Subject: Water temperature gauge for 24 V trucks and tractors

Hello,

We need a round dashboard gauge with a pointer and a lit dial, so that drivers see the engine's water temperature from 40 to 120 °C. We would take 50,000 a year. Price matters a lot: this is a cheap to middling product, but it must last in a working vehicle.

It goes into our existing 60.5 mm panel hole, in panels 1 to 6 mm thick. In front it may cover a 75 mm circle and stand 12 mm proud. Behind, we have an 80 mm circle and 70 mm from the panel's face, before the wires. Keep it under 200 g. Fitters reach in from behind with ordinary hand tools.

The supply is 20 to 30 V, negative earth. Without its light the gauge may draw 0.1 A at most. Our sender goes to earth and has 281 ohm at 40 °C, 68 at 80 and 22 at 120. From 80 to 120 °C the reading should be right within 5 °C, whatever the supply does in that range. With the ignition off, the pointer must go back to the cold end, so that nobody trusts a dead gauge.

Our harness has M4 eyelets for supply, sender and earth, and a 4 mm bullet socket for the light. We stock 24 V 2 W BA9s bulbs. A mechanic must be able to change one by hand from behind, with the gauge still in the panel.

The dashboard shakes at up to 10 g and sees −20 to 70 °C. The front gets splashed and wiped. Behind the panel it is dry but dusty.

Please tell us plainly where you fall short.

Regards,
Purchasing, vehicle equipment

**Design reasoning**

The 60.5 hole sets the case at Ø60. Three things then decide the design: a reading that ignores a supply swing of 1.5 to 1, a clamp that suits any panel from 1 to 6 mm, and a bulb that comes out backwards.

**A pointer that follows a ratio**

A heated bimetal is the cheapest movement, but its heat goes with voltage squared: 2.25 times more at 30 V than at 20 V. It would need a regulator. A stepper motor needs a controller as well. I choose two crossed coils round a magnet rotor. The rotor lines up with the sum of two fields, so its angle depends on their ratio.

Supply passes a 330 Ω resistor and 300 turns (32 Ω) to the sender post. There the current divides. One part goes through the sender; the other goes through 620 reversed turns on the same axis (76 Ω), 490 turns on the crossed axis (65 Ω) and a thermistor network on the board, which is not drawn, about 188 Ω in all. At 24 V and 281 Ω, 51 mA enters and 30 mA takes the branch. The axes carry 15.2 − 18.8 = −3.6 and 14.8 ampere-turns, an angle of 104°. At 22 Ω they carry 14.8 and 3.2, or 12°. That gives a scale of about 90°, and stop pins let the pointer travel 96°.

The thermistor earns its place. The branch's 141 Ω of copper gains about 50 Ω from −20 to 70 °C, a quarter of the branch. A thermistor that falls as copper rises cancels most of this.

At 30 V and 22 Ω the current is 30 / 382 = 79 mA, and the resistor sheds 0.079² × 330, about 2 W. I take a 5 W part and stand it 3 mm clear of the board.

The rotor is a Ø12 × 2 ferrite ring on a Ø1 stainless spindle, in Ø1.2 bearings moulded into two PBT-GF30 bobbin halves. Thick silicone oil in the closed chamber damps the pointer; the rear bearing is blind, so oil cannot leave there. A small fixed magnet under the bobbin pulls the pointer to cold when the supply is off. It needs no moving piece, but it bends the ratio a little as the voltage changes. A steel can keeps stray fields out.

**Holding a 60 mm case in any panel**

Two M4 studs, 40 apart, stand on the case floor. A U-shaped bracket slides on them, and its tongues press on the back of the panel about 3 mm outside the hole. At 0.25 N·m, finger-tight, each stud pulls about 200 N. The tongues land some 14 mm outboard of the studs, so the moment is 200 × 14 = 2.8 N·m.

Two separate L-clips would be simpler. With nothing else to lean on, each would put that moment into its stud: 2,800 / 3.04 mm³ = 920 MPa at the thread root. In the U the two sides balance, and the studs are only pulled. A flat strip 13 × 1.5 fails too, with 3.2 mm³ left at a stud hole and 880 MPa. So the bracket is a pressed channel. Flanges of 3.5 mm would leave about 7 mm³ at the hole and 400 MPa if the tips slide freely, above the 355 MPa yield of the steel I choose, the cold-forming grade of S355. Fingers can also do more than 0.25 N·m. Hard ones at 0.5 N·m pull 400 N a stud, and on smooth threads perhaps half as much again, 600 N. That asks for 600 × 14 / 355 = 24 mm³. I make the flanges 7 mm deep, which gives about 29 mm³ and 290 MPa at 600 N. The legs keep 3.5 mm flanges, to pass the case. This grade also takes the tight flange bends.

On a 6 mm panel the bracket sits about 6.5 mm back from the case. The aluminium thumb nuts then have about 7 mm of thread. Hexagon nuts would invite a spanner, which at 1 N·m pulls 800 N and takes even this bracket to 390 MPa. So both studs have a thumb nut on a spring washer. Ø12 stud heads inside carry the pull out to the floor's corner, because the floor is only 0.8 mm sheet.

**Front seal and light**

The glass, Ø55 × 2, sits in an EPDM channel with 1.3 mm lips. A brass bezel is rolled under the case lip while a press holds the lips at 1.0, a squeeze of 23%. A screwed ring would allow repair, but it adds threads that nobody asked for. A second EPDM ring seals bezel to panel.

The bulb stands behind the dial. Its light rises through the 2.7 mm gap between the Ø53 dial and the case, and a light grey spacer ring throws it onto the dial's face. The same ring carries the glass and hides the bright gap.

A bulb soldered inside could not be changed once the bezel is rolled. So the lamp sits in its own push-in holder. A split bronze shell has a bead that snaps behind a plain Ø10.9 hole in the floor. The shell closes from Ø9.8 to Ø9.3 inside as the bead passes, just over a 9.25 bulb cap, so holder and bulb go in together. A spring presses the contact with 1.1 N/mm × 4 mm = 4.4 N.

**Wiring without shorts**

Three brass posts are pressed and soldered into a 1.6 mm FR4 board and pass through the floor. Glass-filled nylon bushes and washers insulate supply and sender. A brass spacer joins earth to the case, which also returns the lamp's current. The posts' pattern fits the floor one way only, and their hexagon nuts stay 3 mm from the bracket.

**Making 50,000 a year**

This volume pays for press tools and moulds. Case, spacer ring, can and holder cap are drawn from DC01, which needs round corners and holes pierced after drawing. The bezel is drawn in brass, painted and rolled at assembly. Bracket, dial and socket shell are stamped. The dial's figures are screen printed in black on its white paint, which adds a step. Studs, posts and pins are cold headed, and the M4 threads rolled. The thumb nut is turned from fluted bar, and the spindle is headed and ground. The bobbin and small insulators are injection moulded, with 1° of draft on the bobbin's plate and pillars. The rubber rings are compression moulded. Glass, bulb, magnets, wire, oil, resistor, standard nuts, spring washers, earth spacer and dial screws are bought.

**Order of assembly**

Build the rotor. Press the pins into the lower bobbin, dose the oil, drop in the rotor, close the bobbin, wind it and glue on the return magnet. Solder posts, resistor and movement to the board. Stake the studs, lower the board in and fix it with round nuts. Screw on can and dial, and press on the pointer while calibrating. Add spacer ring and glass, and roll the bezel. Last come the panel gasket, terminal nuts, lamp holder, bracket and clamp nuts.

**Against the brief**

- Hole and panels: met. The case is Ø60, and at 6 mm both studs still take their nuts.
- Front: met, about Ø68 over the stretched gasket and about 9 mm proud.
- Behind: met, 69.5 mm across the bracket's tongues and about 59 mm deep to the bullet's tip.
- Mass: estimated at 172 g, to be weighed.
- Current: met, 79 mA at 30 V, and 83 mA with the sender shorted.
- Reading within 5 °C: missed. I estimate up to 4 °C from the supply and up to 4.5 °C high with hot windings. With the engine still, friction can hold the pointer about 10 °C out at 120 °C, where the scale is crowded. The movement needs less friction for its torque, which also allows a weaker return magnet. The thermistor network must be matched anew to hot windings, until all errors together stay within 5 °C. Calibrate on a vibrating jig and measure first samples.
- Return to cold: to be tested. I estimate 7.4 µN·m of pull against 4.5 of friction and drag.
- Ordinary hand tools: missed in part. The clamp needs only fingers, and the bracket bears the 600 N a stud that hard ones may pull. The floor doesn't. Taken as a plate held at its edge, with the pull spread evenly round the studs' circle, it sees about 130 MPa at 200 N a stud but 400 at 600 N. DC01 yields at 280 at most, so the floor would dish. Soft DC01 yields at 140, and on smooth threads even 0.25 N·m can pull 300 N a stud, which asks about 195. A thicker floor, or a plate under the stud heads, must be worked out together with the room below the board. Until then I can't rate the clamp even at 0.25 N·m, and two single pulls are harsher still than an even ring.
- Harness: met for the 4 mm bullet, and for M4 eyelets up to 1 mm thick. The sender's post is the shortest, and with 1 mm it ends flush with its nut.
- Bulb change: the holder comes out backwards past the bracket. The pull, estimated at 24 N, is to be tested.
- Lit dial: not shown. The bulb stands at the bottom and the scale at the top, so the light that reaches the scale must be measured on samples.
- Shaking: 10 g on 172 g is 17 N, against 400 N of clamp. The pointer's steadiness is to be tested.
- Long life: not shown. Long shaking must prove the spindle's bearings against wear and the finger-tight nuts against loosening, as spring washers don't lock them surely.
- Temperature and splash: to be tested. The back has close-fitting faces but no seals, so dust must be tested too.
- Price: not costed. That must be done before release.

Three more weak spots. The bracket's 7 mm flanges run round heels bent to a 4.5 mm radius, where a plain bend would fold the sheet. The press tool must draw these corners like a tray's, and trial pressings must prove it. The bobbin's press fit runs from 0 to 0.22 mm over its tolerance bands, so first samples need checking for weeping oil and cracks. And drivers can't read degrees from bare ticks, so the dial has printed figures at 40, 80 and 120. Between the pointer's cap and the stop pins they are only 3 mm high, so the dial's legibility must be judged on samples.

**A floor that dishes, a pointer that strays**

The model that follows has neither cure yet. Release waits for both.

design.py (build123d, millimetres) builds the pieces and their assembly, and ends with product, the parts list, where each made piece names the folder of its shop programs. Its other words: bodies: what moves as one, the first standing still; joins: how the copies of a body hold; joints: a tree, each at 0 in the pose drawn; after: joints that move first; holds_by: the pair that keeps a setting, or hand, or load; stops: copies that meet at the end of a range; followers: pushed along until they touch; cables: drawn only; order: each copy with the way it comes from, and how far; show: about six seconds of the product at work; stands: false if it is held, hung or bolted down; mounted: what a wall, door or bench holds; comes_out: pulls right out; part_of: the larger machine; in_place: wound, tied or threaded where it sits; yearly: how many are made in a year; spec: the ratings, loads, sizes and flows of such a product; turn: leaves its place by turning; tolerances: datums, sizes and fits that matter, by piece.

FILE: design.py
"""Round 24 V water temperature gauge with a cross-coil movement, for a 60.5 panel hole."""
from math import cos, radians, sin, tan

from build123d import *


M4, M4_PITCH, M4_BLANK = 4, 0.7, 3.55  # thread, and the wire that it is rolled on
KNURL_GRIP = 0.015  # a knurled seat is drawn without the crests that stand 0.05 to 0.1 proud of it
DRAFT = 1

# Case and front
CASE_D, CASE_H, CASE_T, CASE_CORNER, LIP_D = 60, 33, 0.8, 4.5, 62.6
BEZEL_D, BEZEL_T, BEZEL_SKIRT, CREST_D, CREST_H, ROLLED_D = 64, 0.4, 2.3, 55.5, 6.5, 61.2
SEAL_D, SEAL_FRONT_D, SEAL_BORE, SEAL_H, SEAL_GAP = 66.8, 62.8, 58.8, 3.2, 2.1
WINDOW_D, LENS_D, LENS_T = 48, 55, 2
GASKET_T, GASKET_SET = 1.3, 1  # free and squeezed thickness of the lens gasket's lips
SPACER_D, SPACER_T, SPACER_STEP, MASK_D, MASK_H = 63, 0.4, 2.2, 44, 1

# Panel clamp
STUD_X, STUD_L = 20, 22
STUD_HEAD_D, STUD_HEAD_H = 12, 2  # carries the clamp's pull out to the floor's corner
STUD_HOLE, STUD_NECK_H, STAKE_D, STAKE_BORE = 5.5, 2, 7, 4.2  # the neck is staked by a punch whose bore passes the thread
BRACKET_T, BRACKET_W, BRACKET_H, BRACKET_LEAN = 1.5, 13, 36.5, 2
BRACKET_SPAN, BRACKET_HOLE = 67, 4.5  # a U over both studs
FLANGE_H, LEG_FLANGE_H = 7, 3.5  # deep across the studs, and shallow on the legs to pass the case
FLANGE_TOP, BRACKET_BEND, BRACKET_CORNER, TAPER_H, TIP_W = 20, 2.7, 4.5, 7.5, 4
NUT_D, NUT_H, NECK_D, NECK_H, NUT_BACKED_OFF = 10, 10.5, 7, 1.2, 3
KNURL_H, KNURL_TEETH, KNURL_DEPTH, NUT_CHAMFER = 8.3, 26, 0.4, 0.6

# Terminals
POST_X, POST_Y, SUPPLY_X = 14.5, 13.5, 1.5  # with room for a 7 socket beside the bracket, its nuts and the lamp
SUPPLY, SENDER = (SUPPLY_X, POST_Y), (-POST_X, -POST_Y)
EARTH = (POST_X, POST_Y)
POST_L, SENDER_POST_L = 19, 15
POST_HEAD_D, POST_HEAD_H, POST_NECK_H, POST_PAD_D = 7, 1.6, 1.4, 9.5  # soldered round the head, on top of the board
BUSH_D, BUSH_H, BUSH_BORE, BUSH_LEAD_IN, BUSH_HOLE, EARTH_HOLE = 8.4, 3, 4.2, 0.6, 6.2, 4.5
INSULATOR_D, INSULATOR_T = 11.5, 1
ROUND_NUT_D, ROUND_NUT_H, HEX_AF, HEX_H, WASHER_D, WASHER_T = 8, 3.5, 7, 3.2, 7.6, 0.9

# Lamp, for a BA9s bulb and a 4 mm bullet connector
LAMP_Y = -17.5
TUBE_D, TUBE_H, TUBE_T, TUBE_FLANGE_D, TUBE_FLANGE_T = 13, 19.6, 0.8, 13.8, 0.8
CAP_D, CAP_T, CAP_CORNER, CAP_HOLE = 14.5, 0.35, 1.5, 6.4
BULLET_D, BULLET_L, TIP_D, WAIST_D, WAIST_Z, WAIST_R = 4, 12, 3.6, 3.1, 2.6, 1.5
DISC_T, DISC_BOSS_H, DISC_FLAT = 1.2, 1.6, 0.7
GUIDE_D, GUIDE_T, GUIDE_H = 9.1, 0.8, 3
SHELL_BORE, SHELL_T, SHELL_H, SHELL_SEAM = 9.8, 0.5, 22.2, 20  # free, with the seam in degrees
KEY_W, KEY_H, KEY_R, KEY_NOTCH = 2.6, 1.5, 4.8, 48  # the notch, in degrees, leaves the seam room to close
SLOT_W, SLOT_TURN, HOOK_H = 1.9, 45, 1  # BA9s bayonet
BEAD_H, BEAD_RAMP, BEAD_TOP, BEAD_PRESS = 0.3, 25, 0.5, 0.1  # snaps behind the floor, and its flank presses on the hole's edge
LAMP_HOLE = 10.9  # closes the shell to 9.3 as the bead passes, over a BA9s cap of 9.25 at most
SPRING_D, SPRING_WIRE, SPRING_L, SPRING_FREE, SEAT_T = 6, 0.5, 4.5, 8.5, 0.6
BULB_L, BULB_CAP_D, BULB_GLASS_D, BULB_PIN_D, BULB_PIN_Z, BULB_PIN_SPAN = 24, 9.2, 8.8, 1.6, 4.7, 10.8  # BA9s

# Movement
BOARD_D, BOARD_T, NOTCH_D, BOARD_HOLE, PIN_HOLE, LEAD_HOLE = 52, 1.6, 14, 4.3, 1.3, 1.1
RESISTOR_R, RESISTOR_ANGLE, RESISTOR_PITCH = 20, 130, 20.32
RESISTOR_D, RESISTOR_L, RESISTOR_GAP = 6, 17, 3  # it stands clear of the board to shed its heat
BOBBIN_W, BOBBIN_H, BOBBIN_EDGE, CHAMBER_D, CHAMBER_H = 17, 3, 0.8, 13, 2
PILLAR_GRID, PILLAR_D, PILLAR_H, BOSS_D, BEARING_D, THRUST_D = 14.4, 4.7, 8, 3.5, 1.2, 1.8
SPIGOT_D, SPIGOT_H, SPIGOT_GRIP, PEG_D, PEG_H, END_PLAY = 14.7, 1.5, 0.08, 1.5, 1.5, 0.4
SPIGOT_BAND, SEAT_BAND = [-0.04, 0.07], [-0.07, 0.04]  # held by fitting the moulds' steel, so that the spigot is never loose
OIL_DEPTH = 0.45  # face down, the dose stays below the dam's crest
PIN_D, PIN_L, PIN_DEPTH, PIN_COLLAR_D = 1.2, 9, 5, 2.2
PIN_KEY = 0.7  # one pin stands aside, so that the movement enters the board one way only
COIL_W, INNER_BUILD, OUTER_BUILD = 9.6, 2.6, 1.6
SPINDLE_D, SPINDLE_L, SPINDLE_DEPTH, HUB_SEAT_D, POINTER_SEAT_D = 1, 16.5, 4.2, 1.6, 0.9
ROTOR_D, ROTOR_BORE, ROTOR_T, HUB_D, HUB_FLANGE = 12, 4, 2, 6, 0.8
RETURN_D, RETURN_BORE, RETURN_T = 8, 2.5, 0.75
SHIELD_BORE, SHIELD_T, SHIELD_H = 26.8, 0.5, 11
DIAL_D, DIAL_T, DIAL_HOLE, SCREW_HOLE = 53, 0.5, 5, 2.4
SCALE = [0, 9, 23, 39, 56, 69, 78, 85, 90]  # the pointer's degrees each 10 C from 40 to 120, with a sender of 281 to 22 ohm
SCALE_R, TICK_DEPTH = 21, 0.2
LONG_TICK, SHORT_TICK = (3.5, 0.5), (1.5, 0.5)  # at the bottom of the groove
FIGURE_R, FIGURE_W, FIGURE_H, FIGURE_PITCH, STROKE_W, INK_T = 10.5, 1.2, 2.5, 2.2, 0.5, 0.03  # width and height between the strokes' middles
STROKES = [(0, 1), (1, 0.5), (1, -0.5), (0, -1), (-1, -0.5), (-1, 0.5), (0, 0)]  # clockwise from the top, then the middle bar
DIGITS = {"0": (0, 1, 2, 3, 4, 5), "1": (1, 2), "2": (0, 1, 3, 4, 6), "4": (1, 2, 5, 6), "8": (0, 1, 2, 3, 4, 5, 6)}
SWEEP, STOP_R, STOP_H = 96, 15.2, 2.7
POINTER_L, POINTER_W, POINTER_T, POINTER_DROP = 20.5, 1.4, 1, 1.6
TAIL_L, TAIL_W, TAIL_T = 7, 5.9, 2.4
POINTER_CAP_D, POINTER_HUB_D, POINTER_HUB_L, POINTER_GRIP = 8, 3.6, 3.8, 0.01

# Heights above the lamp terminal's tip
FLOOR = 30
LIP = FLOOR + CASE_H
BEZEL_Z = LIP - CASE_T - BEZEL_T
LEDGE = LIP - SPACER_STEP + SPACER_T
LENS_Z = LEDGE + GASKET_SET
BOARD_Z = FLOOR + CASE_T + BUSH_H
BOARD_TOP = BOARD_Z + BOARD_T
SPLIT = BOARD_TOP + PIN_L - PIN_DEPTH + PILLAR_H  # the joint between the bobbin's halves
SPINDLE_Z = SPLIT - SPINDLE_DEPTH
HUB_Z = SPLIT - CHAMBER_H + 0.3
DIAL_Z = SPLIT + PILLAR_H + SHIELD_T
BRACKET_Z = FLOOR - FLANGE_H - 0.1
NUT_TOP = BRACKET_Z - NUT_BACKED_OFF - WASHER_T
CLAMP_NUT_TOP = BRACKET_Z - WASHER_T
STUD_END = FLOOR - STUD_L
TUBE_Z = FLOOR - TUBE_H
SPRING_Z = BULLET_L + SEAT_T
CONTACT_Z = SPRING_Z + SPRING_L + GUIDE_T
BULB_Z = CONTACT_Z + SEAT_T

UP = (Align.CENTER, Align.CENTER, Align.MIN)
DOWN = (Align.CENTER, Align.CENTER, Align.MAX)
SHELL_D = SHELL_BORE + 2 * SHELL_T
SPRING_BORE = SPRING_D - 2 * SPRING_WIRE
SPRING_PEG = (SPRING_BORE + 0.08) / 2  # radius of the knurled pegs that the end coils grip
SLOT_Z = BULB_Z + BULB_PIN_Z + BULB_PIN_D / 2 - SLOT_W / 2 - HOOK_H - TUBE_Z  # so that the bulb's pins bear in the hooks
HOOKS = [90 - SLOT_TURN / 2, 270 - SLOT_TURN / 2]
REST = 90 + SWEEP / 2  # the pointer's angle at the cold stop


def polar(r, angle):
    return r * cos(radians(angle)), r * sin(radians(angle))


POSTS = [SUPPLY, SENDER, EARTH]
STUDS = [(-STUD_X, 0), (STUD_X, 0)]
PILLARS = [(x * PILLAR_GRID / 2, y * PILLAR_GRID / 2) for x, y in ((-1, 1), (-1, -1), (1, -1), (1, 1))]
PINS = [(PILLARS[0][0] - PIN_KEY, PILLARS[0][1]), *PILLARS[1:]]
FLOOR_HOLES = [*zip((BUSH_HOLE, BUSH_HOLE, EARTH_HOLE), POSTS), *((STUD_HOLE, at) for at in STUDS), (LAMP_HOLE, (0, LAMP_Y))]
SCREWS = [(x, y) for x, y in PILLARS if y < 0]
STOP = (Rot(0, 0, REST) * Pos(STOP_R, (POINTER_W + PIN_D) / 2)).position
STOPS = [(STOP.X, STOP.Y), (-STOP.X, STOP.Y)]
MARKS = [(90 + SCALE[-1] / 2 - swing, *(SHORT_TICK if k % 2 else LONG_TICK)) for k, swing in enumerate(SCALE)]
RESISTOR_AT = Rot(0, 0, RESISTOR_ANGLE) * Pos(RESISTOR_R, 0) * Rot(0, 0, 90)
LEADS = [tuple((RESISTOR_AT * Pos(side * RESISTOR_PITCH / 2, 0)).position)[:2] for side in (-1, 1)]

# Sections of the drawn pieces: corners (r, z, radius) of one face, with the sheet on its left
CASE = [(0, 0), (CASE_D / 2, 0, CASE_CORNER), (CASE_D / 2, CASE_H - CASE_T, 0.6), (LIP_D / 2, CASE_H - CASE_T)]
BEZEL_LIP = LENS_Z + LENS_T + GASKET_SET + BEZEL_T - BEZEL_Z
BEZEL = [(ROLLED_D / 2, 0), (BEZEL_D / 2, 0, 0.8), (BEZEL_D / 2, BEZEL_SKIRT, 1.5), (CREST_D / 2, CREST_H, 1.3),
         (WINDOW_D / 2 + 1.6, BEZEL_LIP, 0.8), (WINDOW_D / 2, BEZEL_LIP)]
SPACER_R = CASE_D / 2 - CASE_T - 0.1
SPACER = [(MASK_D / 2, -SPACER_STEP - MASK_H), (WINDOW_D / 2 - MASK_H, -SPACER_STEP - MASK_H, 1.2), (WINDOW_D / 2, -SPACER_STEP, 0.8),
          (SPACER_R, -SPACER_STEP, 1.2), (SPACER_R, 0, 0.8), (SPACER_D / 2, 0)]
SHIELD = [(DIAL_HOLE / 2, 0), (SHIELD_BORE / 2, 0, 1), (SHIELD_BORE / 2, -SHIELD_H)]
CAP = [(CAP_HOLE / 2, -DISC_T - CAP_T), (CAP_D / 2, -DISC_T - CAP_T, CAP_CORNER),
       (CAP_D / 2, TUBE_FLANGE_T + CAP_T, CAP_T + 0.3), (TUBE_D / 2 + 0.05, TUBE_FLANGE_T + CAP_T)]


def outline(*corners):
    """The face with these corners, (x, y) or (x, y, radius)."""
    with BuildSketch() as sketch:
        add(Face(Wire.make_polygon([c[:2] for c in corners])))
        for x, y, radius in (c for c in corners if len(c) > 2):
            fillet(sketch.vertices().sort_by_distance((x, y, 0))[0], radius)
    return sketch.sketch


def turned(*corners):
    """The solid of revolution with this section."""
    with BuildPart() as solid:
        with BuildSketch(Plane.XZ):
            add(outline(*corners))
        revolve(axis=Axis.Z)
    return solid.part


def drawn(corners, thickness):
    """The round shell of sheet that lies on the left of this line."""
    with BuildPart() as shell:
        with BuildSketch(Plane.XZ):
            with BuildLine():
                FilletPolyline([c[:2] for c in corners], radius=[c[2] for c in corners[1:-1]])
                offset(amount=thickness, side=Side.LEFT)
            make_face()
        revolve(axis=Axis.Z)
    return shell.part


def ring(outside, bore, height):
    with BuildPart() as part:
        Cylinder(outside / 2, height, align=UP)
        Hole(bore / 2)
    return part.part


def tapered(d, height):
    """A moulded post from z = 0, with its draft."""
    top = d / 2 - height * tan(radians(DRAFT))
    return turned((0, 0), (d / 2, 0), (top, height), (0, height))


def make_case():
    with BuildPart() as case:
        add(drawn(CASE, CASE_T))
        for d, at in FLOOR_HOLES:
            with Locations(at):
                Hole(d / 2, CASE_T)
    return case.part


def make_bezel():
    return drawn(BEZEL, BEZEL_T)


def make_spacer_ring():
    """Carries the lens, masks the dial's edge and throws the lamp's light onto the dial."""
    return drawn(SPACER, SPACER_T)


def make_lens():
    with BuildPart() as lens:
        Cylinder(LENS_D / 2, LENS_T, align=UP)
        chamfer(lens.edges().filter_by(GeomType.CIRCLE), 0.2)
    return lens.part


def make_lens_gasket():
    """A channel round the lens's edge, at its free size; the bezel is rolled shut while a press holds it squeezed."""
    lip, pane, rim = WINDOW_D / 2 + 0.3, LENS_D / 2, SPACER_R - SPACER_T
    return turned((lip, -GASKET_T), (rim, -GASKET_T, 0.8), (rim, LENS_T + GASKET_T, 0.8), (lip, LENS_T + GASKET_T),
                  (lip, LENS_T), (pane, LENS_T), (pane, 0), (lip, 0))


def make_panel_gasket():
    bore = SEAL_BORE / 2  # free size; it is stretched 2% on the case
    return turned((bore, 0), (SEAL_D / 2, 0), (SEAL_D / 2, 0.3), (SEAL_FRONT_D / 2, SEAL_H, 0.4), (bore, SEAL_H))


def bolt_section(length, neck_d, neck_h, head_d, head_h, major=M4):
    """An M4 bolt with a knurled neck and a plain head, which bears at z = 0; with major = M4_BLANK, before its thread is rolled."""
    r, neck, end = M4_BLANK / 2, neck_d / 2, -neck_h - 1.5 * M4_PITCH
    run_out = [(major / 2, end), (r, end)] if major > M4_BLANK else []
    return [(0, -length), (r - 0.2, -length), (major / 2, 0.6 - length), *run_out, (r, -neck_h - 0.3), (neck, -neck_h), (neck, 0),
            (head_d / 2, 0, 0.3), (head_d / 2, head_h, 0.5), (0, head_h)]


STUD = STUD_L + CASE_T, STUD_HOLE + KNURL_GRIP, STUD_NECK_H, STUD_HEAD_D, STUD_HEAD_H
POST = BOARD_HOLE + KNURL_GRIP, POST_NECK_H, POST_HEAD_D, POST_HEAD_H


def make_stud():
    """Its shank is work-hardened by extrusion; the end of its knurled neck is staked into a ring under the floor."""
    with BuildPart() as stud:
        add(turned(*bolt_section(*STUD)))
        volume = stud.part.volume
        with Locations((0, 0, -STUD_NECK_H - 0.3)):
            add(ring(STAKE_D, STAKE_BORE, STUD_NECK_H + 0.3 - CASE_T), mode=Mode.SUBTRACT)
        with Locations((0, 0, -CASE_T)):
            Cylinder(STAKE_D / 2, (volume - stud.part.volume) / ring(STAKE_D, STAKE_BORE, 1).volume, align=DOWN)
    return stud.part


def bracket_form(inset, height):
    """The solid whose skin is the bracket's outside, or with an inset its inside."""
    heel = BRACKET_SPAN / 2 - inset
    with BuildPart() as form:
        with BuildSketch(Plane.XZ):
            Polygon((0, inset), (heel, inset), (heel + (height - inset) * tan(radians(BRACKET_LEAN)), height), (0, height), align=None)
            mirror(about=Plane.YZ)
        extrude(amount=BRACKET_W / 2 - inset, both=True)
        fillet(form.edges().filter_by(Axis.Y).group_by(Axis.Z)[0], BRACKET_CORNER - inset)
        fillet([e for e in form.faces().filter_by(Plane.XZ).edges() if e.center().Z < height - 1], BRACKET_BEND - inset)
    return form.part


def make_bracket():
    """A pressed channel bent to a U: its tongues press on the panel at both sides of the case, so the studs are only pulled."""
    web, inner = BRACKET_W / 2 - BRACKET_BEND, BRACKET_SPAN / 2 - LEG_FLANGE_H
    lean = (BRACKET_H - FLANGE_H) * tan(radians(BRACKET_LEAN))
    with BuildPart() as bracket:
        add(bracket_form(0, BRACKET_H + 5))
        add(bracket_form(BRACKET_T, BRACKET_H + 6), mode=Mode.SUBTRACT)
        with BuildSketch(Plane.XZ):  # the flanges' height
            add(outline((0, FLANGE_H), (inner, FLANGE_H, 1.5), (inner + lean, BRACKET_H), (0, BRACKET_H)))
            mirror(about=Plane.YZ)
        extrude(amount=BRACKET_W, both=True, mode=Mode.SUBTRACT)
        with BuildSketch(Plane.YZ):  # the tongues
            add(outline((0, 0), (BRACKET_W, 0), (BRACKET_W, FLANGE_TOP), (web, FLANGE_TOP, 1.5), (web, BRACKET_H - TAPER_H, 5),
                        (TIP_W / 2, BRACKET_H, 1.5), (0, BRACKET_H)))
            mirror(about=Plane.YZ)
        extrude(amount=BRACKET_SPAN, both=True, mode=Mode.INTERSECT)
        with Locations(*STUDS):
            Hole(BRACKET_HOLE / 2, BRACKET_T)
    return bracket.part


def make_thumb_nut():
    with BuildPart() as nut:
        add(turned((M4 / 2, 0), (NECK_D / 2, 0), (NECK_D / 2, -NECK_H), (NUT_D / 2, KNURL_H - NUT_H), (NUT_D / 2, NUT_CHAMFER - NUT_H),
                   (NUT_D / 2 - NUT_CHAMFER, -NUT_H), (M4 / 2, -NUT_H)))
        with BuildSketch():  # straight knurl, drawn into the bar
            with PolarLocations(NUT_D / 2, KNURL_TEETH):
                RegularPolygon(KNURL_DEPTH, 4)
        extrude(amount=-NUT_H, mode=Mode.SUBTRACT)
    return nut.part


def make_post(length=POST_L):
    """Its knurl in the board keeps it from turning with the nuts."""
    return turned(*bolt_section(length, *POST))


def make_sender_post():
    return make_post(SENDER_POST_L)


def make_bush():
    """Its countersink leads the post in, and clears any solder that runs through the board."""
    bore, spigot, depth = BUSH_BORE / 2, BUSH_HOLE / 2 - 0.1, CASE_T - 0.1
    return turned((bore, -depth), (spigot, -depth), (spigot, 0), (BUSH_D / 2, 0), (BUSH_D / 2, BUSH_H),
                  (bore + BUSH_LEAD_IN, BUSH_H), (bore, BUSH_H - BUSH_LEAD_IN))


def make_earth_spacer():
    """Joins the board's earth pad to the case."""
    return ring(ROUND_NUT_D, BOARD_HOLE, BUSH_H)


def make_insulator():
    return turned((BUSH_BORE / 2, 0), (INSULATOR_D / 2, 0), (INSULATOR_D / 2, -INSULATOR_T, 0.6), (BUSH_BORE / 2, -INSULATOR_T))


def make_round_nut():
    """DIN 546 M4."""
    with BuildPart() as nut:
        add(ring(ROUND_NUT_D, M4, ROUND_NUT_H))
        Box(ROUND_NUT_D, 1.4, 1.2, align=UP, mode=Mode.SUBTRACT)
    return nut.part


def make_hex_nut():
    """ISO 4032 M4."""
    with BuildPart() as nut:
        with BuildSketch():
            RegularPolygon(HEX_AF / 2, 6, major_radius=False)
        extrude(amount=HEX_H)
        add(turned((M4 / 2, 0), (HEX_AF / 2, 0), (HEX_AF / 2 + 0.6, 0.4), (HEX_AF / 2 + 0.6, HEX_H - 0.4), (HEX_AF / 2, HEX_H), (M4 / 2, HEX_H)),
            mode=Mode.INTERSECT)
    return nut.part


def make_spring_washer():
    """DIN 127 B M4, pressed flat."""
    with BuildPart() as washer:
        add(ring(WASHER_D, 4.1, WASHER_T))
        with Locations(Location((0, WASHER_D / 2, WASHER_T / 2), (0, 30, 0))):
            Box(0.3, WASHER_D, 4 * WASHER_T, mode=Mode.SUBTRACT)
    return washer.part

def make_holder_tube():
    """Its bore clears BA9s pins of 11 across."""
    bore, taper = TUBE_D / 2 - TUBE_T, 0.18
    with BuildPart() as tube:
        add(turned((bore, 0), (TUBE_FLANGE_D / 2, 0), (TUBE_FLANGE_D / 2, TUBE_FLANGE_T, 0.3), (TUBE_D / 2, TUBE_FLANGE_T),
                   (TUBE_D / 2 - taper, TUBE_H), (bore - taper, TUBE_H)))
        with BuildSketch(Plane.XY.offset(TUBE_H)):  # keys that hold the shell down on the disc
            Circle(bore)
            Circle(KEY_R, mode=Mode.SUBTRACT)
            Rectangle(TUBE_D, KEY_W, mode=Mode.INTERSECT)
        extrude(amount=-KEY_H)
        split(bisect_by=Plane.YZ.offset(TUBE_D / 2), keep=Keep.BOTTOM)  # a flat on the flange keeps the gate clear of the cap
    return tube.part


def make_holder_cap():
    return drawn(CAP, CAP_T)


def make_holder_disc():
    """Its upper boss centres the shell's foot."""
    bore, boss, spigot = (BULLET_D - 2 * KNURL_GRIP) / 2, CAP_HOLE / 2 - 0.1, SHELL_BORE / 2 - 0.2
    rim, foot = TUBE_FLANGE_D / 2, -DISC_T - CAP_T - 0.2
    with BuildPart() as disc:
        add(turned((bore, DISC_BOSS_H), (spigot, DISC_BOSS_H, 0.5), (spigot, 0), (rim, 0), (rim, -DISC_T, CAP_CORNER - CAP_T),
                   (boss, -DISC_T), (boss, foot), (bore, foot)))
        split(bisect_by=Plane.YZ.offset(rim - DISC_FLAT), keep=Keep.BOTTOM)  # a flat keeps the gate clear of the cap
    return disc.part


BULLET = [(0, 0), (TIP_D / 2, 0, 1.3), (TIP_D / 2, WAIST_Z), (BULLET_D / 2, WAIST_Z + 0.6), (BULLET_D / 2, BULLET_L),
          (SPRING_D / 2, BULLET_L), (SPRING_D / 2, SPRING_Z), (SPRING_PEG, SPRING_Z), (SPRING_PEG, SPRING_Z + 1, 0.3), (0, SPRING_Z + 1)]


def make_lamp_terminal():
    with BuildPart() as terminal:
        add(turned(*BULLET))
        with Locations((0, 0, WAIST_Z)):
            Torus(WAIST_D / 2 + WAIST_R, WAIST_R, mode=Mode.SUBTRACT)
    return terminal.part

def make_lamp_spring():
    return ring(SPRING_D, SPRING_BORE, SPRING_L)


CONTACT = [(0, -GUIDE_T - 1.2), (SPRING_PEG, -GUIDE_T - 1.2, 0.3), (SPRING_PEG, 0), (SPRING_D / 2 + 0.3, 0),
           (SPRING_D / 2 + 0.3, SEAT_T, 0.4), (0, SEAT_T)]


def make_lamp_contact():
    return turned(*CONTACT)


def make_contact_guide():
    """Slides in the earthed shell, and keeps the live contact and its spring in the middle."""
    bore, rim = SPRING_PEG - KNURL_GRIP, GUIDE_D / 2
    return turned((bore, 0), (rim, 0), (rim, -GUIDE_H, 0.3), (rim - GUIDE_T, -GUIDE_H), (rim - GUIDE_T, -GUIDE_T, 0.3), (bore, -GUIDE_T))


def socket(sleeve):
    """BA9s socket, curled from strip, at its free size; the seam at +x leaves it springy."""
    with BuildPart() as shell:
        add(sleeve)
        with PolarLocations(0, 1, start_angle=-SHELL_SEAM / 2):
            Cylinder(SHELL_D, SHELL_H, SHELL_SEAM, align=None, mode=Mode.SUBTRACT)
        for hook in HOOKS:
            for angle, top in ((hook, SLOT_Z + HOOK_H), (hook + SLOT_TURN, SHELL_H)):
                with BuildSketch(Plane.YZ.rotated((0, 0, angle))):
                    with Locations((0, (SLOT_Z + top) / 2)):
                        SlotCenterToCenter(top - SLOT_Z, SLOT_W, rotation=90)
                extrude(amount=SHELL_D, mode=Mode.SUBTRACT)
            with BuildSketch(Plane.XZ.rotated((0, 0, hook))):
                with Locations((SHELL_D / 2, SLOT_Z)):
                    Rectangle(4 * SHELL_T, SLOT_W)
            revolve(axis=Axis.Z, revolution_arc=SLOT_TURN, mode=Mode.SUBTRACT)
        with Locations((0, 0, TUBE_H - KEY_H)), PolarLocations(0, 2, start_angle=-KEY_NOTCH / 2):  # notches for the tube's keys
            Cylinder(SHELL_D, SHELL_H, KEY_NOTCH, align=None, mode=Mode.SUBTRACT)
    return shell.part


def make_socket_shell():
    """Its bead is pressed out once the tube is on, gauged from the tube's rim."""
    r, slope = SHELL_D / 2, tan(radians(BEAD_RAMP))
    foot, run = TUBE_H + CASE_T - (LAMP_HOLE / 2 + BEAD_PRESS - r) / slope, BEAD_H / slope
    return socket(drawn([(r, 0), (r, foot, 0.5), (r + BEAD_H, foot + run, 0.8), (r + BEAD_H, foot + run + BEAD_TOP, 0.8),
                         (r, foot + 2 * run + BEAD_TOP, 0.5), (r, SHELL_H)], SHELL_T))


def make_bulb():
    cap, glass = BULB_CAP_D / 2, BULB_GLASS_D / 2
    with BuildPart() as bulb:
        add(turned((0, 0), (1.8, 0), (cap, 2), (cap, 14), (glass, 14), (glass, BULB_L, glass - 0.1), (0, BULB_L)))
        with Locations((0, 0, BULB_PIN_Z)):
            Cylinder(BULB_PIN_D / 2, BULB_PIN_SPAN, rotation=(0, 90, 0))
    return bulb.part


def make_board():
    with BuildPart() as board:
        with BuildSketch():
            Circle(BOARD_D / 2)
            with Locations((0, LAMP_Y - NOTCH_D / 2)):
                SlotCenterToCenter(NOTCH_D, NOTCH_D, rotation=90, mode=Mode.SUBTRACT)
            for places, d in ((POSTS, BOARD_HOLE), (PINS, PIN_HOLE), (LEADS, LEAD_HOLE)):
                with Locations(*places):
                    Circle(d / 2, mode=Mode.SUBTRACT)
        extrude(amount=BOARD_T)
    return board.part


def make_resistor():
    """Drops the 24 V supply for the windings, and limits a short to 0.1 A; the fuse is the vehicle's."""
    half, height = RESISTOR_PITCH / 2, RESISTOR_GAP + RESISTOR_D / 2
    with BuildPart() as resistor:
        with BuildLine(Plane.XZ):
            FilletPolyline((-half, -BOARD_T - 1), (-half, height), (half, height), (half, -BOARD_T - 1), radius=1.2)
        with BuildSketch(Plane.XY.offset(-BOARD_T - 1)):
            with Locations((-half, 0)):
                Circle(0.4)
        sweep()
        with Locations((0, 0, height)):
            Cylinder(RESISTOR_D / 2, RESISTOR_L, rotation=(0, 90, 0))
    return resistor.part


def bobbin_half():
    """What both halves share, from the joint at z = 0 upward: a square plate, and four pillars and a bearing boss that stand above the windings."""
    with BuildPart() as half:
        with BuildSketch():
            Rectangle(BOBBIN_W, BOBBIN_W)
        extrude(amount=BOBBIN_H, taper=DRAFT)
        fillet(half.edges().group_by(Axis.Z)[-1], BOBBIN_EDGE)
        with Locations(*PILLARS):
            add(tapered(PILLAR_D, PILLAR_H))
        add(tapered(BOSS_D + 0.1, PILLAR_H))
        add(turned((0, 0), (CHAMBER_D / 2, 0), (CHAMBER_D / 2, CHAMBER_H, 0.4), (0, CHAMBER_H)), mode=Mode.SUBTRACT)
    return half.part


def make_lower_bobbin():
    """Holds the rotor's chamber."""
    with BuildPart() as lower:
        add(bobbin_half(), rotation=(180, 0, 0))
        with Locations((0, 0, -PILLAR_H)):  # centres the return magnet
            Cylinder(RETURN_BORE / 2 - 0.05, RETURN_T, align=DOWN)
        Hole(SPIGOT_D / 2, SPIGOT_H + 0.1)
        Hole(BEARING_D / 2, SPINDLE_DEPTH)  # blind, so that no damping oil leaks
        with Locations(*PILLARS):
            Hole(PEG_D / 2 + 0.1, PEG_H + 0.2)
        with Locations((0, 0, -PILLAR_H)), Locations(*PINS):
            Hole((PIN_D - KNURL_GRIP) / 2, PIN_DEPTH)
    return lower.part


def make_upper_bobbin():
    """Its spigot is an oil-tight press fit in the lower half; the windings tie the halves together."""
    spigot = (SPIGOT_D + SPIGOT_GRIP) / 2
    with BuildPart() as upper:
        add(bobbin_half())
        add(turned((CHAMBER_D / 2, 0), (spigot, 0), (spigot, 0.4 - SPIGOT_H), (spigot - 0.2, -SPIGOT_H), (CHAMBER_D / 2, -SPIGOT_H)))
        with Locations((0, 0, CHAMBER_H)):  # oil dam, tapered to a narrow thrust face
            Cone(THRUST_D / 2, BOSS_D / 2, SPLIT + CHAMBER_H - HUB_Z - HUB_FLANGE - ROTOR_T - END_PLAY, align=DOWN)
        Hole(BEARING_D / 2)
        with Locations(*PILLARS):
            Cylinder(PEG_D / 2, PEG_H, align=DOWN)
            with Locations((0, 0, PILLAR_H)):  # pilots for 2.2 tapping screws
                Hole(1.9 / 2, 6.2)
    return upper.part


def make_damping_oil():
    """As it is dosed; in the dashboard it lies below the bearings, and the rotor dips in it."""
    return turned((HUB_D / 2, 0), (CHAMBER_D / 2, 0, 0.4), (CHAMBER_D / 2, OIL_DEPTH), (HUB_D / 2, OIL_DEPTH))


def winding(height, build):
    """Wire wound about the y axis; it parts round the bearing bosses."""
    with BuildPart() as coil:
        with BuildSketch(Plane.XZ):
            RectangleRounded(BOBBIN_W + 2 * build, height + 2 * build, BOBBIN_EDGE + build)
            RectangleRounded(BOBBIN_W, height, BOBBIN_EDGE, mode=Mode.SUBTRACT)
        extrude(amount=COIL_W / 2, both=True)
        with BuildSketch():
            Ellipse(BOBBIN_W / 2 - 1.5, BOSS_D / 2 + 0.1)
        extrude(amount=height, both=True, mode=Mode.SUBTRACT)
    return coil.part


def make_inner_winding():
    return winding(2 * BOBBIN_H, INNER_BUILD)


def make_outer_winding():
    return winding(2 * (BOBBIN_H + INNER_BUILD), OUTER_BUILD)


def collared_pin(above, below):
    return [(0, -below), (PIN_D / 2, -below, 0.2), (PIN_D / 2, 0), (PIN_COLLAR_D / 2, 0), (PIN_COLLAR_D / 2, 0.6, 0.2), (PIN_D / 2, 0.6),
            (PIN_D / 2, above, 0.2), (0, above)]


COIL_PIN = collared_pin(PIN_L, BOARD_T + 1)
STOP_PIN = collared_pin(STOP_H, DIAL_T + 1.1)  # before its tail is riveted


def make_coil_pin():
    return turned(*COIL_PIN)


def make_stop_pin():
    return turned((0, -DIAL_T - 0.4), (1, -DIAL_T - 0.4, 0.2), (1, -DIAL_T), (PIN_D / 2, -DIAL_T), *STOP_PIN[2:])


HUB_SEAT = (HUB_Z - SPINDLE_Z, HUB_Z - SPINDLE_Z + HUB_FLANGE + ROTOR_T)
POINTER_SEAT = SPINDLE_L - POINTER_HUB_L


def spindle_section(journal):
    """Two journals, and knurled seats for the rotor's hub and the pointer."""
    r, hub, tip = journal / 2, HUB_SEAT_D / 2, POINTER_SEAT_D / 2
    seat = [(r, HUB_SEAT[0]), (hub, HUB_SEAT[0]), (hub, HUB_SEAT[1]), (r, HUB_SEAT[1])]
    return [(0, 0), (r, 0, 0.3), *seat, (r, POINTER_SEAT - 0.4), (tip, POINTER_SEAT), (tip, SPINDLE_L, 0.2), (0, SPINDLE_L)]


def make_spindle():
    return turned(*spindle_section(SPINDLE_D))


def make_rotor_hub():
    bore, seat, top = (HUB_SEAT_D - KNURL_GRIP) / 2, ROTOR_BORE / 2 - 0.05, HUB_FLANGE + ROTOR_T
    return turned((bore, 0), (HUB_D / 2, 0), (HUB_D / 2, HUB_FLANGE), (seat, HUB_FLANGE), (seat, top), (bore, top))


def make_rotor_magnet():
    return ring(ROTOR_D, ROTOR_BORE, ROTOR_T)


def make_return_magnet():
    """Pulls the rotor back when the supply is off, with 0.22 mT inside the can against the windings' 0.8 to 1.3. It is magnetised
    after fitting, 42 degrees behind the cold stop, in a jig that takes the movement by its keyed pins."""
    return ring(RETURN_D, RETURN_BORE, RETURN_T)


def make_shield_can():
    with BuildPart() as can:
        add(drawn(SHIELD, SHIELD_T))
        with Locations(*SCREWS):
            Hole(SCREW_HOLE / 2, SHIELD_T)
    return can.part


def make_dial():
    with BuildPart() as dial:
        add(ring(DIAL_D, DIAL_HOLE, DIAL_T))
        with Locations(*SCREWS):
            Hole(SCREW_HOLE / 2)
        with Locations(*STOPS):
            Hole(PIN_HOLE / 2)
        for face, mode in ((0, Mode.ADD), (DIAL_T, Mode.SUBTRACT)):  # a coined tick is a groove, with its ridge behind
            with BuildSketch(Plane.XY.offset(face)):
                for angle, length, width in MARKS:
                    with Locations(polar(SCALE_R - length / 2, angle)):
                        Rectangle(length + 2 * TICK_DEPTH, width + 2 * TICK_DEPTH, rotation=angle)
            extrude(amount=-TICK_DEPTH, taper=45, mode=mode)
        with BuildSketch(Plane.XY.offset(DIAL_T)):  # the black print of 40, 80 and 120, drawn in the dial's own colour
            for k in (0, 4, 8):
                figures = str(40 + 10 * k)
                x, y = polar(FIGURE_R, MARKS[k][0])
                for place, digit in enumerate(figures):
                    middle = x + (place - (len(figures) - 1) / 2) * FIGURE_PITCH
                    for across, up in [STROKES[s] for s in DIGITS[digit]]:
                        with Locations((middle + across * FIGURE_W / 2, y + up * FIGURE_H / 2)):
                            if across:
                                Rectangle(STROKE_W, FIGURE_H / 2 + STROKE_W)
                            else:
                                Rectangle(FIGURE_W + STROKE_W, STROKE_W)
        extrude(amount=INK_T)
    return dial.part


def make_dial_screw():
    """Pan-head tapping screw 2.2 x 6.5."""
    with BuildPart() as screw:
        add(turned((0, -6.5), (0.2, -6.5), (1.1, -4.75), (1.1, 0), (2.1, 0), (2.1, 1.8, 1), (0, 1.8)))
        with Locations((0, 0, 1.8)), PolarLocations(0, 2, angular_range=180):
            Box(2.2, 0.5, 2, mode=Mode.SUBTRACT)
    return screw.part


def make_pointer():
    """Points along +x, with a tail to balance it; its origin is the spindle's end."""
    cap, hub, low = POINTER_CAP_D / 2, POINTER_HUB_D / 2, -POINTER_DROP
    with BuildPart() as pointer:
        with BuildSketch(Plane.XY.offset(low)):
            Polygon((0, 0), (POINTER_L, 0), (POINTER_L, 0.4), (STOP_R + 1, POINTER_W / 2), (0, POINTER_W / 2), align=None)
            mirror(about=Plane.XZ)
        extrude(amount=POINTER_T)
        with BuildSketch(Plane.XY.offset(low)):
            with Locations((-TAIL_L / 2, 0)):
                RectangleRounded(TAIL_L, TAIL_W, 0.5)
        extrude(amount=TAIL_T)
        add(turned((0, -POINTER_HUB_L), (hub, -POINTER_HUB_L), (hub, low), (cap, low), (cap, 0.9, 1.5), (0, 0.9)))
        add(turned((hub, low), (cap - POINTER_T, low), (cap - POINTER_T, -0.1, 0.5), (hub, -0.1)), mode=Mode.SUBTRACT)
        Cylinder((POINTER_SEAT_D - POINTER_GRIP) / 2, POINTER_HUB_L, align=DOWN, mode=Mode.SUBTRACT)
    return pointer.part


# Where each terminal's nuts begin: the earth post's bear on the case itself
STACKS = [(x, y, FLOOR - ROUND_NUT_H - lift) for (x, y), lift in zip(POSTS, (INSULATOR_T, INSULATOR_T, 0))]

if __name__ == "__main__":
    stud, bush, insulator, post, washer = make_stud(), make_bush(), make_insulator(), make_post(), make_spring_washer()
    thumb_nut = make_thumb_nut()
    round_nut, hex_nut, coil_pin, stop_pin, screw = make_round_nut(), make_hex_nut(), make_coil_pin(), make_stop_pin(), make_dial_screw()
    assembly = Compound(children=[
        Pos(0, 0, FLOOR) * make_case(),  # Case-1
        Pos(0, 0, BEZEL_Z) * make_bezel(),  # Bezel-1
        Pos(0, 0, LIP) * make_spacer_ring(),  # Spacer ring-1
        Pos(0, 0, LENS_Z) * make_lens(),  # Lens-1
        Pos(0, 0, LENS_Z) * make_lens_gasket(),  # Lens gasket-1
        Pos(0, 0, BEZEL_Z - SEAL_GAP - SEAL_H) * make_panel_gasket(),  # Panel gasket-1
        *[Pos(x, y, FLOOR + CASE_T) * stud for x, y in STUDS],  # Stud
        Pos(0, 0, BRACKET_Z) * make_bracket(),  # Bracket-1
        Pos(-STUD_X, 0, NUT_TOP) * thumb_nut,  # Thumb nut-1
        Pos(STUD_X, 0, CLAMP_NUT_TOP) * thumb_nut,  # Thumb nut-2
        *[Pos(x, y, BOARD_TOP) * post for x, y in POSTS[::2]],  # Terminal post
        Pos(*SENDER, BOARD_TOP) * make_sender_post(),  # Sender post-1
        *[Pos(x, y, FLOOR + CASE_T) * bush for x, y in POSTS[:2]],  # Bush
        Pos(*EARTH, FLOOR + CASE_T) * make_earth_spacer(),  # Earth spacer-1
        *[Pos(x, y, FLOOR) * insulator for x, y in POSTS[:2]],  # Insulator
        *[Pos(x, y, z) * Rot(0, 0, -75) * round_nut for x, y, z in STACKS],  # Round nut
        *[Pos(x, y, z - WASHER_T) * washer for x, y, z in STACKS],  # Spring washer
        Pos(-STUD_X, 0, NUT_TOP) * washer,  # Spring washer-4
        Pos(STUD_X, 0, CLAMP_NUT_TOP) * washer,  # Spring washer-5
        *[Pos(x, y, z - WASHER_T - HEX_H) * hex_nut for x, y, z in STACKS],  # Terminal nut
        Pos(0, LAMP_Y, TUBE_Z) * make_holder_tube(),  # Holder tube-1
        Pos(0, LAMP_Y, TUBE_Z) * make_holder_cap(),  # Holder cap-1
        Pos(0, LAMP_Y, TUBE_Z) * make_holder_disc(),  # Holder disc-1
        Pos(0, LAMP_Y, 0) * make_lamp_terminal(),  # Lamp terminal-1
        Pos(0, LAMP_Y, SPRING_Z) * make_lamp_spring(),  # Lamp spring-1
        Pos(0, LAMP_Y, CONTACT_Z) * make_lamp_contact(),  # Lamp contact-1
        Pos(0, LAMP_Y, CONTACT_Z) * make_contact_guide(),  # Contact guide-1
        Pos(0, LAMP_Y, TUBE_Z) * make_socket_shell(),  # Socket shell-1
        Pos(0, LAMP_Y, BULB_Z) * Rot(0, 0, HOOKS[0]) * make_bulb(),  # Bulb-1
        Pos(0, 0, BOARD_Z) * make_board(),  # Board-1
        Pos(0, 0, BOARD_TOP) * RESISTOR_AT * make_resistor(),  # Resistor-1
        *[Pos(x, y, BOARD_TOP) * coil_pin for x, y in PINS],  # Coil pin
        Pos(0, 0, SPLIT) * make_lower_bobbin(),  # Lower bobbin-1
        Pos(0, 0, SPLIT) * make_upper_bobbin(),  # Upper bobbin-1
        Pos(0, 0, SPLIT - CHAMBER_H) * make_damping_oil(),  # Damping oil-1
        Pos(0, 0, SPLIT - PILLAR_H - RETURN_T) * make_return_magnet(),  # Return magnet-1
        Pos(0, 0, SPLIT) * make_inner_winding(),  # Inner winding-1
        Pos(0, 0, SPLIT) * Rot(0, 0, 90) * make_outer_winding(),  # Outer winding-1
        Pos(0, 0, SPINDLE_Z) * make_spindle(),  # Spindle-1
        Pos(0, 0, HUB_Z) * make_rotor_hub(),  # Rotor hub-1
        Pos(0, 0, HUB_Z + HUB_FLANGE) * make_rotor_magnet(),  # Rotor magnet-1
        Pos(0, 0, SPLIT + PILLAR_H) * make_shield_can(),  # Shield can-1

        Pos(0, 0, DIAL_Z) * make_dial(),  # Dial-1
        *[Pos(x, y, DIAL_Z + DIAL_T) * stop_pin for x, y in STOPS],  # Stop pin
        *[Pos(x, y, DIAL_Z + DIAL_T) * screw for x, y in SCREWS],  # Dial screw
        Pos(0, 0, SPINDLE_Z + SPINDLE_L) * Rot(0, 0, REST) * make_pointer(),  # Pointer-1
    ])


def made(name, material, finish, **more):
    return {name: {"folder": name.lower().replace(" ", "_"), "material": material, "finish": finish, **more}}


def thread(male, start, end):
    return [{"male": male, "d": M4, "pitch": M4_PITCH, "from": [0, 0, start], "to": [0, 0, end]}]


def turn(mm):
    """The degrees that run an M4 nut so far."""
    return 360 * mm / M4_PITCH


def copies(name, count):
    return [f"{name}-{k + 1}" for k in range(count)]


def put(names, way=1, travel=25):
    """A step of assembly: the copies come from above (1) or below (-1)."""
    return {"put": names if isinstance(names, list) else [names], "from": [0, 0, way], "travel": travel}


def coil_end(pin, x, y):
    """The end of a winding, led from its underside to a pin, wrapped and soldered."""
    px, py = PINS[pin]
    z = SPLIT - BOBBIN_H - INNER_BUILD - OUTER_BUILD * (abs(y) > abs(x))
    return {"d": 0.1, "finish": "copper", "through": [["case", [x, y, z], [0, 0, -1]], ["case", [px, py, BOARD_TOP + 2.5], [px - x, py - y, 0]]]}


YELLOW_ZINC = "brass-coloured zinc"  # yellow passivated
CLAMP_TRAVEL = 7  # the bracket's way back for a panel 6 thick
TIGHT, UNDONE, BACK = turn(NUT_BACKED_OFF), turn(NUT_BACKED_OFF - CLAMP_TRAVEL), turn(-CLAMP_TRAVEL)

product = {
    "name": "Vehicle temperature gauge, 24 V",
    "yearly": 50000,
    "pieces": {
        **made("Case", "steel DC01", YELLOW_ZINC),
        **made("Bezel", "brass C260", "black paint", set=True),
        **made("Spacer ring", "steel DC01", "light grey paint"),
        **made("Lens gasket", "rubber EPDM", "black rubber"),
        **made("Panel gasket", "rubber EPDM", "black rubber"),
        **made("Stud", "bolt steel 23MnB4", "zinc steel", set=True, threads=thread(True, -STUD_L - CASE_T, -STUD_NECK_H - 1)),
        **made("Bracket", "structural steel S355", YELLOW_ZINC),  # its cold-forming grade S355MC, for the tight flanges
        **made("Thumb nut", "aluminium 6063-T6", "aluminium", threads=thread(False, -NUT_H, 0)),
        **made("Terminal post", "brass C260", "brass", threads=thread(True, -POST_L, -POST_NECK_H - 1)),
        **made("Sender post", "brass C260", "brass", threads=thread(True, -SENDER_POST_L, -POST_NECK_H - 1)),
        **made("Bush", "PA6-GF30", "black plastic"),
        **made("Insulator", "PA6-GF30", "#5f5a48 plastic"),
        **made("Holder tube", "PA6-GF30", "#14121c plastic"),
        **made("Holder cap", "steel DC01", "nickel", set=True),
        **made("Holder disc", "PA6-GF30", "black plastic"),
        **made("Lamp terminal", "brass C260", "brass"),
        **made("Lamp spring", "stainless steel 304", "stainless steel"),
        **made("Lamp contact", "brass C260", "brass"),
        **made("Contact guide", "PA6-GF30", "black plastic"),

        **made("Socket shell", "phosphor bronze", "bronze", flexible=True, set=True),
        **made("Board", "FR4", "green plastic"),
        **made("Coil pin", "brass C260", "tin"),
        **made("Lower bobbin", "PBT-GF30", "#e4dfcf plastic"),
        **made("Upper bobbin", "PBT-GF30", "#e4dfcf plastic"),
        **made("Spindle", "stainless steel 304", "stainless steel"),
        **made("Rotor hub", "PA6-GF30", "white plastic"),
        **made("Shield can", "steel DC01", "zinc steel"),
        **made("Dial", "aluminium 5052-H32", "white paint"),
        **made("Stop pin", "brass C260", "brass", set=True),
        **made("Pointer", "PBT-GF30", "#d8401c plastic"),
        "Lens": {"bought": "glass disc 55 x 2, edge ground", "material": "glass", "finish": "clear", "grams": 12},
        "Round nut": {"bought": "slotted round nut DIN 546 M4, brass", "material": "brass", "finish": "brass", "grams": 1,
                      "threads": thread(False, 0, ROUND_NUT_H)},
        "Earth spacer": {"bought": "brass spacer 8 x 4.3 x 3", "material": "brass", "finish": "brass", "grams": 0.9},
        "Terminal nut": {"bought": "ISO4032 M4", "material": "brass", "finish": "brass"},
        "Spring washer": {"bought": "spring lock washer M4, DIN 127 B, 4.1 x 7.6 x 0.9", "material": "spring steel",
                          "finish": "blackened steel", "grams": 0.2},
        "Dial screw": {"bought": "TAPPING 2.2x6.5"},
        "Bulb": {"bought": "bulb BA9s 24 V 2 W", "material": "glass", "finish": "clear", "grams": 2},
        "Resistor": {"bought": "wire-wound resistor 330 ohm 5 W, axial 6 x 17", "material": "ceramic", "finish": "#3f6b4a paint", "grams": 1},
        "Rotor magnet": {"bought": "ferrite ring magnet Y30 12 x 4 x 2, magnetised across", "material": "ferrite", "finish": "dark grey", "grams": 1},
        "Return magnet": {"bought": "bonded ferrite ring magnet 8 x 2.5 x 0.75, 0.15 T, isotropic, unmagnetised", "material": "ferrite",
                          "finish": "dark grey", "grams": 0.1},
        "Damping oil": {"bought": "silicone damping oil 10000 cSt, 0.045 ml", "material": "silicone oil", "finish": "clear", "grams": 0.045},
        "Inner winding": {"bought": "enamelled copper wire 0.1, 300 turns (32 ohm), and 620 reversed over them (76 ohm)", "material": "copper",
                          "finish": "copper", "grams": 4},
        "Outer winding": {"bought": "enamelled copper wire 0.1, 490 turns, 65 ohm", "material": "copper", "finish": "copper", "grams": 2.5},
    },
    "bodies": {"case": ["Case-1"], "rotor": ["Spindle-1", "Rotor hub-1", "Rotor magnet-1", "Pointer-1"],
               "bracket": ["Bracket-1"], "nut": ["Thumb nut-1", "Spring washer-4"],
               "clamp nut": ["Thumb nut-2", "Spring washer-5"],
               "lamp": ["Holder tube-1", "Holder cap-1", "Holder disc-1", "Lamp terminal-1", "Lamp spring-1", "Lamp contact-1",
                        "Contact guide-1", "Socket shell-1", "Bulb-1"]},
    "joins": [
        *[[name, "Case-1", "stake"] for name in copies("Stud", 2)], ["Bezel-1", "Case-1", "crimp"],
        ["Panel gasket-1", "Case-1", "press"],  # stretched on
        *[[name, "Board-1", how] for name in [*copies("Terminal post", 2), "Sender post-1"] for how in ("press", "solder")],
        *[[name, "Board-1", "solder"] for name in [*copies("Coil pin", 4), "Resistor-1"]], ["Return magnet-1", "Lower bobbin-1", "glue"],
        *[[name, "Lower bobbin-1", "press"] for name in copies("Coil pin", 4)], ["Upper bobbin-1", "Lower bobbin-1", "press"],
        ["Inner winding-1", "Lower bobbin-1", "tie"], ["Outer winding-1", "Inner winding-1", "tie"],
        ["Rotor hub-1", "Spindle-1", "press"], ["Rotor magnet-1", "Rotor hub-1", "glue"], ["Pointer-1", "Spindle-1", "press"],
        *[[name, "Dial-1", "stake"] for name in copies("Stop pin", 2)],
        ["Spring washer-4", "Thumb nut-1", "rests"], ["Spring washer-5", "Thumb nut-2", "rests"],
        ["Lamp terminal-1", "Holder disc-1", "press"], ["Lamp spring-1", "Lamp terminal-1", "press"], ["Lamp contact-1", "Lamp spring-1", "press"],
        ["Contact guide-1", "Lamp contact-1", "press"], ["Holder cap-1", "Holder tube-1", "crimp"],
    ],
    "joints": [
        {"name": "pointer", "type": "hinge", "on": "case", "moves": "rotor", "at": [0, 0, SPLIT], "axis": [0, 0, -1],
         "range": [0, SWEEP], "holds_by": "load"},
        {"name": "thumb nut", "type": "screw", "on": "case", "moves": "nut", "at": [-STUD_X, 0, NUT_TOP], "axis": [0, 0, 1],
         "pitch": M4_PITCH, "range": [turn(STUD_END - 1 - NUT_TOP), TIGHT], "comes_out": True},
        {"name": "clamp nut", "type": "screw", "on": "case", "moves": "clamp nut", "at": [STUD_X, 0, CLAMP_NUT_TOP], "axis": [0, 0, 1],
         "pitch": M4_PITCH, "range": [BACK, 0], "after": {"thumb nut": UNDONE}},
        # Without its nuts the bracket slides off the studs
        {"name": "clamp", "type": "slide", "on": "case", "moves": "bracket", "at": [0, 0, BRACKET_Z], "axis": [0, 0, 1],
         "range": [-CLAMP_TRAVEL, 0], "after": {"thumb nut": UNDONE}},
        # The holder can also be turned in its hole
        {"name": "lamp", "type": "slide", "on": "case", "moves": "lamp", "at": [0, LAMP_Y, FLOOR], "axis": [0, 0, -1],
         "range": [0, BULB_L], "comes_out": True, "holds_by": ["Socket shell-1", "Case-1"]},
    ],
    "followers": [{"joint": "clamp", "between": ["Bracket-1", "Spring washer-5"], "toward": -1}],
    "stops": [{"joint": "pointer", "at": 0, "between": ["Pointer-1", "Stop pin-1"]},
              {"joint": "pointer", "at": SWEEP, "between": ["Pointer-1", "Stop pin-2"]},
              {"joint": "clamp", "at": 0, "between": ["Bracket-1", "Case-1"]},
              {"joint": "clamp", "at": -CLAMP_TRAVEL, "between": ["Bracket-1", "Spring washer-4"]},
              {"joint": "lamp", "at": 0, "between": ["Holder tube-1", "Case-1"]}],
    # Pin 1 from the resistor, 2 to the sender post, 3 links the windings, 4 through the board's thermistor to earth
    "cables": [coil_end(0, -7, 3.5), coil_end(1, -7, -3.5), coil_end(2, 7, -3.5), coil_end(2, 3.5, -7), coil_end(3, 3.5, 7)],
    "order": [
        {"group": "rotor", "steps": [{"put": ["Spindle-1"]}, put("Rotor hub-1", -1), put("Rotor magnet-1")]},
        {"group": "movement", "steps": [
            {"put": ["Lower bobbin-1"]}, put(copies("Coil pin", 4), -1), {"put": ["Damping oil-1"], "in_place": "poured"}, put("@rotor"),
            put("Upper bobbin-1"), {"put": ["Inner winding-1"], "in_place": "wound"}, {"put": ["Outer winding-1"], "in_place": "wound"},
            put("Return magnet-1", -1)]},
        {"group": "works", "steps": [
            {"put": ["Board-1"]}, put([*copies("Terminal post", 2), "Sender post-1", "Resistor-1"]), put("@movement")]},
        {"group": "dial", "steps": [{"put": ["Dial-1"]}, put(copies("Stop pin", 2))]},
        {"group": "glass", "steps": [{"put": ["Lens-1"]}, put("Lens gasket-1")]},  # stretched over the edge
        {"group": "contact", "steps": [{"put": ["Contact guide-1"]}, put("Lamp contact-1")]},
        {"group": "lamp", "steps": [
            {"put": ["Holder disc-1"]}, put("Lamp terminal-1"), put("Lamp spring-1"), put("@contact"), put("Socket shell-1"),
            put("Holder tube-1"), put("Holder cap-1", -1),
            {**put("Bulb-1"), "turn": {"at": [0, LAMP_Y, BULB_Z], "axis": [0, 0, 1], "angle": SLOT_TURN}}]},  # pushed in 1 to turn
        {"put": ["Case-1"]}, put(copies("Stud", 2), 1, 60), put([*copies("Bush", 2), "Earth spacer-1"], 1, 40), put("@works", 1, 55),
        put(copies("Insulator", 2), -1), put(copies("Round nut", 3), -1),
        put("Shield can-1"), put("@dial"), put(copies("Dial screw", 2)), put("Pointer-1"),
        put("Spacer ring-1"), put("@glass"), put("Bezel-1"),
        put("Panel gasket-1", -1, 55), put(copies("Spring washer", 3), -1), put(copies("Terminal nut", 3), -1),
        put("@lamp", -1, 40), put("Bracket-1", -1, 70), put(["Spring washer-4", "Spring washer-5"], -1),
        put(copies("Thumb nut", 2), -1),
    ],
    "show": [{"move": {"thumb nut": UNDONE}, "seconds": 0.6}, {"move": {"clamp nut": BACK}, "seconds": 0.6},
             {"move": {"clamp nut": 0}, "seconds": 0.8}, {"move": {"thumb nut": TIGHT}, "seconds": 0.8}, {"light": True, "seconds": 0.5},
             {"move": {"pointer": SWEEP}, "seconds": 2}, {"move": {"pointer": SWEEP / 2}, "seconds": 1}],
    "tolerances": {"Upper bobbin": {"features": [{"at": [(SPIGOT_D + SPIGOT_GRIP) / 2, 0, -SPIGOT_H / 2], "size": SPIGOT_BAND}]},
                   "Lower bobbin": {"features": [{"at": [SPIGOT_D / 2, 0, -SPIGOT_H / 2], "size": SEAT_BAND}]}},
    "stands": False, "mounted": ["Case-1"], "part_of": "vehicle dashboard",
    "spec": {"volts": 24, "watts": 3.4, "mates": [["Stud-1", "M4"], ["Stud-2", "M4"], ["Sender post-1", "M4"]],
             "loads": [{"joint": name, "newton_metres": 0.25} for name in ("thumb nut", "clamp nut")]},  # finger-tight: 200 N a stud
}
